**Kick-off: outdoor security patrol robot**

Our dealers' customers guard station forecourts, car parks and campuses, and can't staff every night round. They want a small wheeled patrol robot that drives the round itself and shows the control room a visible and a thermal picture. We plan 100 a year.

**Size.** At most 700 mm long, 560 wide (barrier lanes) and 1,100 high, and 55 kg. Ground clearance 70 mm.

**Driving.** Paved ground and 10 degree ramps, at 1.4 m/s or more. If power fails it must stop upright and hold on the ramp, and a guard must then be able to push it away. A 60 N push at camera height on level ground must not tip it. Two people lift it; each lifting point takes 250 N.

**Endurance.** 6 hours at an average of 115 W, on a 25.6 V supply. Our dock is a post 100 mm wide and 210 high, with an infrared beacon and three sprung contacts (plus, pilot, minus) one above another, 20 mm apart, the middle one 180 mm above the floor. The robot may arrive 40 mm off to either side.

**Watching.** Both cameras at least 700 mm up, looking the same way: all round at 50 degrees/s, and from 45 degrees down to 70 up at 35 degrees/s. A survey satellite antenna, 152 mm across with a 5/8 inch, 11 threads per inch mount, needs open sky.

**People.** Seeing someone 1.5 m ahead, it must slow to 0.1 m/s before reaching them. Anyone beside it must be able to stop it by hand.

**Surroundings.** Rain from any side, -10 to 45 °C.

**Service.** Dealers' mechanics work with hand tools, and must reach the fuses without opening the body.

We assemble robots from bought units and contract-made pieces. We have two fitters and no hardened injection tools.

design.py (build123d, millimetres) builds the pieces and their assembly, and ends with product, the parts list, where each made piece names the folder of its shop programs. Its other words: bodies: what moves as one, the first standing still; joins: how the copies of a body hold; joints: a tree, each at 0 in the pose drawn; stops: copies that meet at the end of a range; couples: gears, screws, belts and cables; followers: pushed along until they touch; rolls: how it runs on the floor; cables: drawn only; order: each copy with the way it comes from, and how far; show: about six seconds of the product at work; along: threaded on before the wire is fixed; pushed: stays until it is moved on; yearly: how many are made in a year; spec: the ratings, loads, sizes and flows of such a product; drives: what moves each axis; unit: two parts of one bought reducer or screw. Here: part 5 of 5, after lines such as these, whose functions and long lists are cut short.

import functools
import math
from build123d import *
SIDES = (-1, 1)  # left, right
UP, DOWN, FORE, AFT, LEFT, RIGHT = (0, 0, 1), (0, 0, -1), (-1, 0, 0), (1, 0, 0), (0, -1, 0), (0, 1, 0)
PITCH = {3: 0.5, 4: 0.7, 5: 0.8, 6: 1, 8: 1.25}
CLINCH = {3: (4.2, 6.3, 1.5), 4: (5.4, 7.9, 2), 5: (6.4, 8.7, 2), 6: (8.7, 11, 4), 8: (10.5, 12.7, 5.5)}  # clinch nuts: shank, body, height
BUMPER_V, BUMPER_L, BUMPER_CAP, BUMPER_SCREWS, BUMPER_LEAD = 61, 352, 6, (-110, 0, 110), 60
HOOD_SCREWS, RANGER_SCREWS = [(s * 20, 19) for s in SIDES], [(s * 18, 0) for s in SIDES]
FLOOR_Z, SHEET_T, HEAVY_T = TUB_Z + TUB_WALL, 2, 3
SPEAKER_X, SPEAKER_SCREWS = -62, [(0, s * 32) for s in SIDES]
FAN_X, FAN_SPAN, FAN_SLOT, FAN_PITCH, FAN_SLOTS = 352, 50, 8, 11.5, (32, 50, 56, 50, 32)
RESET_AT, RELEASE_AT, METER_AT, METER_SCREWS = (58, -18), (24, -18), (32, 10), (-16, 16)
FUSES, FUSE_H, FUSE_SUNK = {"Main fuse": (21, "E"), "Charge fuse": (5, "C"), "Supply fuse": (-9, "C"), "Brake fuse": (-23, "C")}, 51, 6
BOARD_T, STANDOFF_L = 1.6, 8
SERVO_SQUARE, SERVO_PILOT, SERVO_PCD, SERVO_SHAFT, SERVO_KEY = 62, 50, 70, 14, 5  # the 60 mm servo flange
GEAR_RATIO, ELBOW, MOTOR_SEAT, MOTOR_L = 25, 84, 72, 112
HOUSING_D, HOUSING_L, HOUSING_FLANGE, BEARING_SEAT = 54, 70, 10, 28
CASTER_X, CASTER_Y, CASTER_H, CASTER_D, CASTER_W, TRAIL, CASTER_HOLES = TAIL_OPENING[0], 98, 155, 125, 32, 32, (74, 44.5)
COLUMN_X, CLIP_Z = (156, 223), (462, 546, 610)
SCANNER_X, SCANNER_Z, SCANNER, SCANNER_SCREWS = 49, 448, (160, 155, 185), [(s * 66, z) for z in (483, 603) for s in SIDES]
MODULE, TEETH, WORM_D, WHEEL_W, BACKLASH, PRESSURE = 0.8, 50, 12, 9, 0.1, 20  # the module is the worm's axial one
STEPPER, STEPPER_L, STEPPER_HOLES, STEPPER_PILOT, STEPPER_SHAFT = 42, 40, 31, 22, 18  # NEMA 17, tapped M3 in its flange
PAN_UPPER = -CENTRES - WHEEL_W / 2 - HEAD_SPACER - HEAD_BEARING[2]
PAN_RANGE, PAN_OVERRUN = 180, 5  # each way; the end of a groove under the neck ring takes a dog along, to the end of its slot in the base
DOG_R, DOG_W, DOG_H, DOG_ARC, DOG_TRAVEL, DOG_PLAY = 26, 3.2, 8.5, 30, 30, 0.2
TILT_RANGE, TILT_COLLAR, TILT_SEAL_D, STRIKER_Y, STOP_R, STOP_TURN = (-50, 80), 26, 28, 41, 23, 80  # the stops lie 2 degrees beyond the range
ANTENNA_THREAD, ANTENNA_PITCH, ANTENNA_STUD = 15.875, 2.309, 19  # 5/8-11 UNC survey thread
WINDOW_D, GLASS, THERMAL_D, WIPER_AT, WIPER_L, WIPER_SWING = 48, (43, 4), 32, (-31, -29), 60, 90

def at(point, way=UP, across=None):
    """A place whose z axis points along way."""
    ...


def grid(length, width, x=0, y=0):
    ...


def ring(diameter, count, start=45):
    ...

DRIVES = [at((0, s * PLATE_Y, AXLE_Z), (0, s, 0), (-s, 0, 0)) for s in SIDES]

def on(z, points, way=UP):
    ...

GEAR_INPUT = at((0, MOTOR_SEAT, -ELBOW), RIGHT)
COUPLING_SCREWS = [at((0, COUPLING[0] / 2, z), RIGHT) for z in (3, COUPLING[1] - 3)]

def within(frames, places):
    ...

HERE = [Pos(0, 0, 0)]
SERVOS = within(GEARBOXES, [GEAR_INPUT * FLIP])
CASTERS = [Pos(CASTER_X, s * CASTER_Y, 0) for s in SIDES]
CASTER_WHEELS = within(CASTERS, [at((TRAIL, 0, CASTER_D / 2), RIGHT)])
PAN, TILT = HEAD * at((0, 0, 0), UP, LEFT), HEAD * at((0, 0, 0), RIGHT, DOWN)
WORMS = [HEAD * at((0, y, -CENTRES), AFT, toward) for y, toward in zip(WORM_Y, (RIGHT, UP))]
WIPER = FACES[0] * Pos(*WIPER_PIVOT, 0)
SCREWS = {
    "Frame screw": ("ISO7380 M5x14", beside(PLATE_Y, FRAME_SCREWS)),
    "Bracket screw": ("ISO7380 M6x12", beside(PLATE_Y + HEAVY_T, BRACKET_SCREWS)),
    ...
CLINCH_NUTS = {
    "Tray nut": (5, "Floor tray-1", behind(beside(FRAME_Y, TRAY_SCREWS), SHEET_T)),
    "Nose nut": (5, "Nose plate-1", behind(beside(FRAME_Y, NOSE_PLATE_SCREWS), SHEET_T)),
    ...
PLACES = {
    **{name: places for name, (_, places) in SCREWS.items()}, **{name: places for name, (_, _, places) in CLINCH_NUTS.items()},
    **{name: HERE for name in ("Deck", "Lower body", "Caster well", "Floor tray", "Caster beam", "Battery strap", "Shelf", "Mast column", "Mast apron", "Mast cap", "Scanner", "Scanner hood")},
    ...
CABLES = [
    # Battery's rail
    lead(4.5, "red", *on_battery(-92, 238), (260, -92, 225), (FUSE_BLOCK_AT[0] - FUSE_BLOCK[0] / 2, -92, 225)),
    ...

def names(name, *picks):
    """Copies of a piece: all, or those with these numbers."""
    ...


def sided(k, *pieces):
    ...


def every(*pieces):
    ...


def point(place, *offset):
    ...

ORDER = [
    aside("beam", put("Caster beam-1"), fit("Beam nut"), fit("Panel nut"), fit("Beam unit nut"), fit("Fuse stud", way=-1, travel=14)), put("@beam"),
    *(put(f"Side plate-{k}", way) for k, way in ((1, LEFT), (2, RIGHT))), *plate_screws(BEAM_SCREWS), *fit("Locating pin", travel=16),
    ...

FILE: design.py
def made(material, finish, *pieces):
    return {name: {"folder": name.lower().replace(" ", "_"), "material": material, "finish": finish} for name in pieces}


def bought(name, finish, grams, material="ABS", threads=(), **more):
    return {"bought": name, "finish": finish, "material": material, "grams": grams, **({"threads": list(threads)} if threads else {}), **more}


def threads(places, d, depth, pitch=None, male=False):
    return [{"male": male, "d": d, "pitch": pitch or PITCH[d], "from": point(p), "to": point(p, 0, 0, -depth)} for p in places]


def panel_thread(d, pitch=1):
    return threads(HERE, d, 14, pitch, True)


def panel_nut(d, height, finish, material, grams):
    return bought(f"panel nut M{d}x1", finish, grams, material, threads([Pos(0, 0, height)], d, height, 1))


ALUMINIUM, BENT, CAST, STEEL = "aluminium 6061-T6", "aluminium 5052-H32", "aluminium A356", "steel DC01"
WHITE, BLACK, GREY = "#eceef2 paint", "#16171b plastic", "dark grey paint"
SERVO = "brushless servo motor 60 mm, 24 V 200 W 3000 rpm 0.64 N m, with spring-applied brake of 0.32 N m and 2500 line encoder"
GEARBOX = f"right-angle planetary gearbox 60 mm, {GEAR_RATIO}:1, 40 N m"
CASTER = "swivel caster 125 x 32, polyurethane tread, offset 32, plate 93 x 64, 100 kg"
STEPPER_NAME = "stepper motor NEMA 17, 1.5 A 0.4 N m"
SCANNER_NAME = "outdoor laser scanner, 190 degrees, 80 m, with two field outputs, 24 V 22 W"
STOP_NAME = "emergency stop switch 22 mm, two closed contacts, turn to release"
LAMP_NAME, ROD_NAME, WIPER_NAME = "dome lamp 50 mm, green LED, 12 V 1 W", "wideband glass-fibre rod antenna 698 to 2700 MHz, for cellular and Wi-Fi, with N bulkhead socket", "DC gear motor 12 mm, 12 V 1 W, 30 rpm, with two end switches"
ARM_NAME = "sprung wiper arm, 1 N, with rocking rubber blade, 60 mm, for a 3 mm shaft with a flat"
SLIP_RING_NAME, JACK_NAME = "capsule slip ring 12.5 mm, 18 ways of 2 A, for 100BASE-T", "sealed 19-pole connector, 3 A: socket with a 26 mm square flange and gasket, and angled plug"
TAIL_NAME = "ball bearing 605-2RS 5x14x5"
UNITS = {"Computer": ("fanless industrial computer 12 V 35 W, 8 GB, with RS-232 and audio amplifier", GREY, 1600), "Servo driver": ("dual servo driver 20 to 50 V, 2 x 15 A (30 A peak), CAN, quick-stop and slow-speed inputs, two brake outputs with a release input", "black paint", 600),
         "Router": ("cellular and wireless router with five-port Ethernet switch 12 V 8 W", "#2f5d9e paint", 300), "Satellite receiver": ("RTK satellite receiver 12 V 2 W", "aluminium", 110),
         "Inertial unit": ("inertial unit 5 V 0.3 W", "#c0281e paint", 40), "Regulator": ("buck-boost regulator 18 to 36 V in, 24 V 2.5 A out, short-circuit-proof", "aluminium", 110),
         "Contactor": ("DC contactor 24 V coil, 60 A", BLACK, 190),
         "Safety relay": ("configurable safety relay 24 V for a two-channel stop, an 8k2 safety edge and six field contacts, manual reset, instant and 1.2 s delayed contacts", "yellow plastic", 140),
         "Charge relay": ("two-pole relay 12 V coil, 30 A, in a socket", BLACK, 45), "Converter": ("DC converter 18 to 36 V in, 12 V 8 A out, short-circuit-proof", "aluminium", 190)}

PIECES = {
    **made("ASA", "#eceef2 plastic", "Deck"), **made("ASA", BLACK, "Lower body", "Caster well"), **made("PA12", BLACK, "Panel box", "Sensor hood", "Corner lug", "Rear lug", "Slip ring arm"),
    **made(STEEL, GREY, "Floor tray", "Nose plate", "Caster beam", "Mast bracket", "Battery strap"), **made(STEEL, "zinc steel", "Worm retainer"), **made(BENT, "aluminium", "Shelf", "Rear panel", "Board tray", "Motor plate"),
    **made(BENT, WHITE, "Mast column", "Mast apron", "Left visor", "Right visor"), **made(CAST, WHITE, "Front shell", "Rear shell", "Left pod", "Right pod"), **made(CAST, "#d9dbe0 paint", "Rim"),
    **made(ALUMINIUM, "aluminium", "Side plate", "Bearing housing", "Housing spacer", "Axle cap", "Mast foot", "Yoke", "Cheek", "Pod clamp", "Yoke spacer", "Window bezel", "Handle sleeve", "Cover sleeve"),
    **made(ALUMINIUM, WHITE, "Mast post", "Mast cap", "Head base", "Antenna post"), **made(ALUMINIUM, "black paint", "Neck ring", "Camera face", "Thermal face"),
    **made("steel C45", "zinc steel", "Axle", "Hub"), **made("stainless steel 303", "stainless steel", "Axle spacer", "Pan spacer", "Pan shaft", "Tilt shaft", "Stop dog"), **made("steel C45", "blackened steel", "Worm"),
    **made("brass C360", "brass", "Contact strip"), **made("acetal (POM)", BLACK, "Contact block"),
    **made("rubber NR", "black rubber", "Tyre"), **made("FR4", "green", "Chassis board", "Head board"),
    **made("foam", "dark grey foam", "Battery pad", "Deck gasket", "Cable seal", "Housing seal", "Panel gasket", "Boss gasket", "Neck gasket"),  # closed-cell EPDM sponge
    **made("foam", "#dfe1e5 foam", "Shell gasket", "Lower shell gasket"),
    **{name: {"bought": standard, "finish": "stainless steel"} for name, (standard, _) in SCREWS.items()}, **{name: {"bought": f"CLINCH M{d}"} for name, (d, _, _) in CLINCH_NUTS.items()},
    **{name: {"bought": standard} for name, standard in {
        "Lug insert": "INSERT M4x6", "Hood insert": "INSERT M3x4", "Standoff": f"STANDOFF M3x{STANDOFF_L}", "Worm nut": "ISO7040 M5",
        "Caster washer": "ISO7089 M8", **{f"{name} {part}": standard for name in ("Strap", "Fuse", "Bond") for part, standard in (("stud", "STUD M5x12"), ("nut", "ISO7040 M5"))},
        "Cheek dowel": "ISO2338 4x16", "Pod ring": "ORING 18x1.5", "Base ring": "ORING 20x2", "Wiper ring": "ORING 2.8x1"}.items()},
    **{f"{name} bearing {part}": {"bought": f"BEARING {number}"} for name, number in (("Wheel", 6004), ("Head", 6804), ("Worm", 625)) for part in ("inner", "outer")},
    **{name: bought(label, finish, grams, "aluminium 6063-T6" if grams > 250 or finish == "aluminium" else "PC") for name, (label, finish, grams) in UNITS.items()},
    "Battery": bought("lithium iron phosphate battery pack 25.6 V 28 Ah, with protection board, thermistor and 60 W heating film fed by the charger", "#2f5d9e plastic", 7000),
    "Fuse block": bought("block for one form E and three form C blade fuses, 32 V 60 A, three of them on one bus bar", BLACK, 90, "PA6-GF30 V0"),
    **{name: bought(f"blade fuse ISO 8820-3 form {FUSES[name][1]}, {amperes} A 32 V", f"{colour} plastic", grams, "PA6") for name, amperes, colour, grams in (
        ("Main fuse", 40, "orange", 6), ("Charge fuse", 15, "blue", 1.4), ("Supply fuse", 10, "red", 1.4), ("Brake fuse", 2, "grey", 1.4))},
    "Loom clip": bought("rubber-lined P-clip 12 mm, M4", "zinc steel", 5, STEEL), "Plate grommet": bought("split grommet 22 x 15 for an 8 mm wall", "black rubber", 3, "rubber EPDM"),
    "Notch strip": bought("self-adhesive edge strip for 2 mm sheet, 55 long", BLACK, 1.5, "TPE"), "Lip strip": bought("self-adhesive edge strip for 2 mm sheet, 292 long", BLACK, 7, "TPE"),
    "Bond lug": bought("angled cable lug 6 mm2, M5, tinned", "steel", 3, "copper"), "Cable tie": bought("cable tie 2.5 mm", BLACK, 0.2, "PA6", flexible=True),
    "Caster nut": bought("self-clinching nut M8 for a 10.5 hole", "zinc steel", 4, "cold-heading steel C10C", threads([Pos(0, 0, CLINCH[8][2])], 8, CLINCH[8][2] + 0.9)),
    "Contact ring": bought("rubber sleeve 8 x 14 x 8, EPDM 60 Shore A", "black rubber", 1, "rubber EPDM"),
    "Fan": bought("splash-proof fan 60 mm 12 V 2 W", BLACK, 50, "PBT-GF30", threads(on(15, grid(FAN_SPAN, FAN_SPAN)), 4, 15)),  # its plain holes are tapped on receipt
    "Fan filter": bought("fan filter 60 mm with louvred lid and gasket, IP54", BLACK, 18, "PA6"),
    "Brake release": bought("key switch 12 mm, two poles, 36 V 2 A, sealed", "chrome", 14, "zinc", panel_thread(12)),
    "Speaker": bought("waterproof loudspeaker 4 ohm 10 W", BLACK, 130, threads=threads(on(7, SPEAKER_SCREWS), 4, 7)),
    "Bumper": bought("safety edge 28 x 32 with 8k2 end resistor, 20 mm stroke, on an aluminium rail, 352 long", "#26282c plastic", 260, "PVC", threads(on(0, [(u, 0) for u in BUMPER_SCREWS], DOWN), 4, 9)),
    "Dock receiver": bought("infrared dock receiver 38 kHz 5 V", "#e09a3c plastic", 8, "PC"),
    "Range sensor": bought("infrared time-of-flight range sensor, 60 degrees in zones, 2 m, with two field contacts, 5 V 0.2 W", "black plastic", 6, threads=threads(on(0, RANGER_SCREWS, DOWN), 3, 8)),
    "Main switch": bought("rotary main switch 22 mm, 48 V 50 A", BLACK, 70, "PA6", panel_thread(22)), "Network socket": bought("sealed RJ45 panel socket with cap", BLACK, 20, "PA6", panel_thread(22)),
    "Charge socket": bought("sealed charge socket 10 A with cap", BLACK, 30, "PA6", panel_thread(22)), "Reset button": bought("push button switch 12 mm, 24 V", BLACK, 8, "PA6", panel_thread(12)),
    "Battery meter": bought("battery meter 18 to 36 V", "grey plastic", 12, threads=threads(on(0, [(u, 0) for u in METER_SCREWS], DOWN), 3, 7)),
    "Stop button": bought(STOP_NAME, "#e3d43a plastic", 50, "PA6", panel_thread(22)), "Stop mushroom": bought(STOP_NAME, "#d62839 plastic", 12, "PA6"),
    "Lamp base": bought(LAMP_NAME, BLACK, 35, "PC", panel_thread(22)), "Lamp dome": bought(LAMP_NAME, "#3cf07c plastic", 15, "PC"),
    "Rod base": bought(ROD_NAME, "chrome", 70, "brass C360", threads(HERE, 16, 16, 1, True)), "Rod antenna": bought(ROD_NAME, "#6c7185 plastic", 60, "PBT-GF30"),  # M16x1 stands for 5/8-24
    "Ultrasonic sensor": bought("ultrasonic sensor 5 V in a rubber sleeve", "black rubber", 10, "rubber EPDM"), "Deck plug": bought("blanking plug 15 mm", "#eceef2 plastic", 1, "TPE"),
    "Handle": bought("bridge handle, 88 mm centres, M6", BLACK, 40, "PA6-GF30"),
    "Servo motor": bought(SERVO, "black paint", 1050, "aluminium 6063-T6"), "Servo rotor": bought(SERVO, "steel", 350, "steel C45"),
    "Gearbox": bought(GEARBOX, "aluminium", 1250, "steel C45", threads([*on(0, ring(SERVO_PCD, 4)), *within(GEAR_INPUT, on(0, ring(SERVO_PCD, 4)))], 5, 10)),
    "Gearbox input": bought(GEARBOX, "steel", 180, "steel C45"), "Gearbox output": bought(GEARBOX, "steel", 270, "steel C45"),
    "Housing circlip": bought("circlip DIN 472 42x1.75", "blackened steel", 6, "spring steel", flexible=True), "Shaft circlip": bought("circlip DIN 471 20x1.2", "blackened steel", 1.3, "spring steel", flexible=True),
    "Wheel seal": bought("lip seal DIN 3760 30x42x7 NBR", "black rubber", 8, "rubber NBR"), "Pan seal": bought("lip seal 22x30x4 NBR", "black rubber", 2, "rubber NBR"),
    "Tilt seal": bought("lip seal 20x28x4 NBR", "black rubber", 2, "rubber NBR"),
    "Hub key": bought("parallel key DIN 6885 A 6x6x18", "steel", 5, "steel C45"),
    "Worm wheel": bought("throated worm wheel, module 0.8, 50 teeth, for a single-start worm of 12 mm, bore 20 H7, 3 N m running", "bronze", 75, "phosphor bronze"),
    "Tolerance ring": bought("tolerance ring 20 x 6 for a shaft groove, slips at 7 N m", "stainless steel", 0.9, "stainless spring steel 301", flexible=True),
    "Tail bearing inner": bought(TAIL_NAME, "steel", 1.2, "bearing steel 100Cr6"), "Tail bearing outer": bought(TAIL_NAME, "steel", 2.4, "bearing steel 100Cr6"),
    "Coupling": bought("Oldham coupling 15 x 16, bores 5, 1.6 N m", "aluminium", 6, "aluminium 6061-T6", threads(COUPLING_SCREWS, 3, 5)),
    "Slip ring": bought(SLIP_RING_NAME, BLACK, 6, "PC"), "Slip ring rotor": bought(SLIP_RING_NAME, BLACK, 5, "PC"),
    "Head socket": bought(JACK_NAME, "chrome", 18, "zinc", threads([Pos(0, 0, 12)], 14, 8, 1, True)),
    "Head plug": bought(JACK_NAME, BLACK, 25, "PA6", threads([Pos(0, 0, 12.5)], 14, 8.5, 1)),
    "Caster plate": bought(CASTER, "zinc steel", 270, STEEL), "Caster fork": bought(CASTER, "zinc steel", 380, STEEL), "Caster core": bought(CASTER, "#8b8d96 plastic", 190, "PP"),
    "Caster tread": bought(CASTER, "#b8481c plastic", 160, "TPU"),
    "Scanner": bought(SCANNER_NAME, "#cfcdbf paint", 3300, "aluminium A380", threads([at((COLUMN_X[1] - HEAVY_T, y, z), AFT) for y, z in SCANNER_SCREWS], 6, 8)),
    "Scanner hood": bought(SCANNER_NAME, "#0b0b0e plastic", 400, "PC"),
    "Cable clip": bought("self-adhesive cable clip 5 mm", BLACK, 1, "PA6"), "Microphone": bought("electret microphone in a rubber sleeve", "black rubber", 2, "rubber EPDM"),
    "Column grommet": bought("split grommet 16 x 4.5", "black rubber", 2, "rubber EPDM"), "Cable cap": bought("self-adhesive cable entry cap 44 mm, split", "#eceef2 plastic", 12, "TPE"),
    "Antenna boot": bought("heat-shrink cable boot for a TNC plug", "black rubber", 1, "TPE"), "Desiccant": bought("self-adhesive desiccant pad 10 g", "#eceef2 plastic", 11, "PET"),
    "Stepper": bought(STEPPER_NAME, "black paint", 230, "electrical steel M400-50A", threads(on(0, grid(STEPPER_HOLES, STEPPER_HOLES)), 3, 4.5)), "Stepper rotor": bought(STEPPER_NAME, "steel", 70, "steel C45"),
    "Code ring": bought("magnetic code ring 20 x 30 for an absolute encoder", "blackened steel", 15, "stainless steel 430"),
    "Encoder head": bought("read head of an absolute ring encoder, 14 bit, SSI, 3.3 V", BLACK, 3, "PBT-GF30"),

    "Satellite antenna": bought("satellite survey antenna 152 mm, 5/8-11 mount, TNC", "#eceef2 plastic", 420, "ASA", threads(on(0, [(0, 0)], DOWN), ANTENNA_THREAD, 20, ANTENNA_PITCH)),
    "Camera": bought("HD zoom camera block 12 V 4 W", GREY, 160, "aluminium A380"), "Thermal camera": bought("thermal camera core 384 x 288, 12 V 2 W", GREY, 150, "aluminium A380"),
    "Camera window": bought("coated glass window 43 x 4", "clear", 14, "glass"), "Thermal window": bought("germanium window 32 x 3", "#a89a5c paint", 12, "glass"),
    "Infrared lamp": bought("infrared LED lamp with reflector 14 mm, 12 V 1 W", "chrome", 4, "PC"), "Light sensor": bought("daylight sensor 7 mm", "chrome", 1, "PC"),
    "Wiper motor": bought(WIPER_NAME, "steel", 11, STEEL), "Wiper shaft": bought(WIPER_NAME, "steel", 1, "steel C45"),
    "Wiper": bought(ARM_NAME, "#b9bcc2 plastic", 1, "PA6"), "Wiper spring": bought(ARM_NAME, "stainless steel", 0.5, "stainless spring steel 301", flexible=True),
    "Wiper blade": bought(ARM_NAME, "black rubber", 0.6, "rubber EPDM"),
    "Face ring": bought("O-ring 96 x 2 EPDM", "black rubber", 1.1, "rubber EPDM"),
    "Stop pin": bought("spring pin ISO 8752 5x20", "blackened steel", 1.9, "spring steel"), "Locating pin": bought("spring pin ISO 8752 5x14", "blackened steel", 1.3, "spring steel"),
    "Contact washer": bought("wide washer 4.3 x 15 x 1", "brass", 1.4, "brass C260"), "Sealing washer": bought("bonded sealing washer M6", "stainless steel", 0.5, "stainless steel 304"),
    "Control nut": panel_nut(22, 5, BLACK, "PA6", 2), "Rod nut": panel_nut(16, 4, "chrome", "brass C360", 4), "Reset nut": panel_nut(12, 3, "chrome", "brass C360", 1.4),
}

WHEELS = (("left", 1), ("right", 2))
BODIES = {
    "frame": [],
    **{f"{side} wheel": sided(k, "Gearbox output", "Axle", "Hub key", "Hub", "Axle cap", "Axle screw", "Axle spacer", "Wheel bearing inner", "Rim", "Tyre", "Rim screw") for side, k in WHEELS},
    **{f"{side} rotor": sided(k, "Servo rotor", "Gearbox input") for side, k in WHEELS},
    **{f"{side} fork": sided(k, "Caster fork") for side, k in WHEELS},
    **{f"{side} caster": sided(k, "Caster core", "Caster tread") for side, k in WHEELS},
    "head": [*every("Yoke", "Neck ring", "Neck screw", "Pan seal", "Yoke spacer", "Head bearing outer", "Worm bearing outer", "Tail bearing outer", "Worm retainer", "Retainer screw", "Motor plate", "Motor plate screw",
                    "Stepper", "Stepper screw", "Cheek", "Cheek screw", "Cheek dowel", "Tilt seal", "Encoder head", "Slip ring rotor", "Slip ring arm", "Arm screw", "Board tray", "Tray screw", "Head board",
                    "Front shell", "Rear shell", "Shell gasket", "Lower shell gasket", "Boss gasket", "Neck gasket", "Desiccant", "Shell screw", "Antenna post", "Antenna screw", "Satellite antenna", "Antenna boot", "Cable tie"),
             *sided(2, "Standoff", "Board screw"), *names("Stop pin", 1, 2)],
    **{f"{name} worm": sided(k, "Worm", "Coupling", "Stepper rotor", "Worm set screw", "Worm bearing inner", "Tail bearing inner", "Worm nut") for name, k in (("pan", 1), ("tilt", 2))},
    "pods": [*every("Tilt shaft", "Left pod", "Right pod", "Pod clamp", "Clamp bolt", "Pinch screw", "Clamp set screw", "Camera face", "Thermal face", "Face screw", "Camera", "Thermal camera", "Camera screw", "Camera window",
                    "Window bezel", "Thermal window", "Infrared lamp", "Light sensor", "Wiper motor", "Wiper ring", "Face ring", "Pod ring", "Left visor", "Right visor", "Visor screw"),
             *sided(2, "Head bearing inner", "Worm wheel", "Tolerance ring", "Code ring"), *names("Shaft circlip", 2, 3), "Stop pin-3"],
    "dog": names("Stop dog"),
    "wiper": every("Wiper shaft", "Wiper", "Wiper spring", "Wiper blade"),
}


def joined(how, copies, holders):
    """Joins of copies to their holder, or to one holder for each equal share of them."""
    holders = [holders] if isinstance(holders, str) else holders
    return [[copy, holders[k * len(holders) // len(copies)], how] for k, copy in enumerate(copies)]


JOINS = [
    *(join for name, (_, sheet, _) in CLINCH_NUTS.items() for join in joined("press", names(name), sheet)),
    *joined("press", names("Standoff"), ["Shelf-1", "Board tray-1"]), *joined("press", names("Fuse stud"), "Caster beam-1"), *joined("press", names("Caster nut"), names("Caster plate")),
    *joined("press", names("Bond stud"), ["Floor tray-1", "Shelf-1"]), *joined("press", every(*FUSES), "Fuse block-1"), *joined("glue", every("Notch strip", "Lip strip"), "Shelf-1"),
    *joined("press", names("Strap stud"), "Floor tray-1"), *joined("press", names("Locating pin"), names("Side plate")), *joined("press", names("Housing seal"), names("Bearing housing")),
    *joined("press", names("Lug insert"), every("Corner lug", "Rear lug")), *joined("press", names("Hood insert"), names("Sensor hood")),
    *joined("glue", every("Corner lug", "Rear lug", "Dock receiver", "Caster well", "Panel gasket"), "Lower body-1"), *joined("snap", every("Ultrasonic sensor", "Deck plug"), "Deck-1"),
    *joined("press", names("Cable seal"), "Mast foot-1"), ["Cable cap-1", "Deck-1", "glue"], ["Antenna boot-1", "Satellite antenna-1", "glue"],
    *joined("glue", every("Shell gasket", "Lower shell gasket", "Desiccant"), "Front shell-1"), *joined("glue", names("Boss gasket"), names("Cheek")), ["Neck gasket-1", "Neck ring-1", "glue"],
    ["Slip ring-1", "Pan shaft-1", "glue"], ["Slip ring rotor-1", "Slip ring arm-1", "glue"],  # both are bedded in silicone, which also shuts the bore
    *joined("press", names("Tolerance ring"), every("Pan shaft", "Tilt shaft")), *joined("press", names("Worm wheel"), names("Tolerance ring")),
    *joined("glue", names("Code ring"), every("Pan shaft", "Tilt shaft")), *joined("press", names("Tail bearing inner"), names("Worm")),
    *joined("glue", names("Battery pad"), ["Floor tray-1", "Floor tray-1", "Battery strap-1"]), *joined("glue", names("Tyre"), names("Rim")),
    *joined("press", names("Wheel bearing inner"), names("Axle")), *joined("press", names("Wheel seal"), names("Bearing housing")),
    *joined("glue", names("Cable clip"), "Mast post-1"), ["Microphone-1", "Cable clip-3", "glue"],
    ["Pan seal-1", "Neck ring-1", "press"], *joined("press", names("Tilt seal"), names("Cheek")),
    *joined("press", names("Cheek dowel"), "Yoke-1"), *joined("press", names("Stop pin"), ["Cheek-2", "Cheek-2", "Tilt shaft-1"]),
    *joined("glue", names("Encoder head"), ["Yoke-1", "Cheek-1"]), *joined("clamp", names("Pod clamp"), "Tilt shaft-1"),
    *joined("glue", every("Camera window", "Window bezel", "Infrared lamp", "Wiper motor"), "Camera face-1"), *joined("glue", every("Thermal window", "Light sensor"), "Thermal face-1"),  # bedded in sealant
    ["Wiper-1", "Wiper shaft-1", "press"], *joined("glue", names("Rod antenna"), names("Rod base")),
]


def hinge(name, parent, child, place, direction, limits=None):
    return {"name": name, "type": "hinge", "on": parent, "moves": child, "at": point(place), "axis": list(direction), **({"range": list(limits)} if limits else {})}


product = {
    "name": "Wheeled security patrol robot",
    "yearly": 100,
    "pieces": PIECES,
    "bodies": BODIES,
    "joins": JOINS,
    "joints": [
        *(joint for side, k in WHEELS for joint in (
            hinge(f"{side} wheel", "frame", f"{side} wheel", DRIVES[k - 1] * Pos(0, 0, BEARING_SEAT + 14), LEFT), hinge(f"{side} rotor", "frame", f"{side} rotor", SERVOS[k - 1], UP),
            hinge(f"{side} swivel", "frame", f"{side} fork", CASTERS[k - 1] * Pos(0, 0, CASTER_H - 15), UP), hinge(f"{side} caster", f"{side} fork", f"{side} caster", CASTER_WHEELS[k - 1], LEFT))),
        hinge("pan", "frame", "head", PAN * Pos(0, 0, PAN_UPPER), UP, (-PAN_RANGE, PAN_RANGE)), hinge("tilt", "head", "pods", TILT, RIGHT, TILT_RANGE),
        hinge("pan worm", "head", "pan worm", WORMS[0], AFT), hinge("tilt worm", "head", "tilt worm", WORMS[1], AFT), hinge("wiper", "pods", "wiper", WIPER, FORE, (0, WIPER_SWING)),
        hinge("dog", "frame", "dog", PLACES["Stop dog"][0], UP, (-DOG_TRAVEL, DOG_TRAVEL)),
    ],
    "followers": [{"joint": "dog", "between": ["Stop dog-1", "Neck ring-1"], "pushed": True}],
    "stops": [{"joint": "dog", "at": s * DOG_TRAVEL, "between": ["Stop dog-1", "Head base-1"]} for s in SIDES],
    "couples": [
        *({"follows": f"{side} rotor", "drive": f"{side} wheel", "ratio": GEAR_RATIO * SIDES[k - 1], "between": sided(k, "Gearbox input", "Gearbox output"), "unit": True} for side, k in WHEELS),
        *({"follows": f"{name} worm", "drive": name, "ratio": TEETH, "between": sided(k, "Worm", "Worm wheel")} for name, k in (("pan", 1), ("tilt", 2))),
    ],
    # Wheels: 0.64 N m x 25 x 0.9, with the driver's limit at 30 forward and 10 backward; 3000 rpm / 25 is 1.57 m/s; a 10 degree slope at 0.5 m/s2 asks 7.8 N m.
    # Head: 0.17 N m at speed and 0.28 at rest, x 50 x 0.36; the greased worms lock themselves at a lead of 3.8 degrees, and the wheels slip at 7 N m.
    # The pan's wheel stands still on its shaft, and the worm walks round it with the head.
    "drives": [
        *({"joint": f"{side} wheel", "by": sided(k, "Servo motor", "Servo rotor"), "rated": 14, "peak": 30, "speed": 720, "brake": True} for side, k in WHEELS),
        *({"joint": name, "by": sided(k, "Stepper", "Stepper rotor"), "rated": 3, "peak": 5, "speed": speed} for name, k, speed in (("pan", 1, 60), ("tilt", 2, 40))),
        {"joint": "wiper", "by": every("Wiper motor", "Wiper shaft"), "rated": 0.1, "peak": 0.25, "speed": 180},
    ],
    "rolls": {"along": list(FORE), "wheels": [[f"{side} {name}", f"{piece}-{k}"] for name, piece in (("wheel", "Tyre"), ("caster", "Caster tread")) for side, k in WHEELS]},
    "cables": CABLES,
    "order": ORDER,
    "show": [
        {"move": {"roll": 450, "pan": 50}, "seconds": 1.8}, {"move": {"pan": -130, "tilt": 45}, "seconds": 2}, {"light": True, "seconds": 0.3},
        {"move": {"pan": 0, "tilt": -30, "wiper": WIPER_SWING}, "seconds": 1.6}, {"move": {"roll": 0, "tilt": 0, "wiper": 0}, "seconds": 1.6},
    ],
    "spec": {"grams": 50000, "volts": 25.6, "watts": 115, "run_hours": 6,
             "loads": [{"on": handle, "newtons": 250, "way": list(UP)} for handle in names("Handle")]},
}
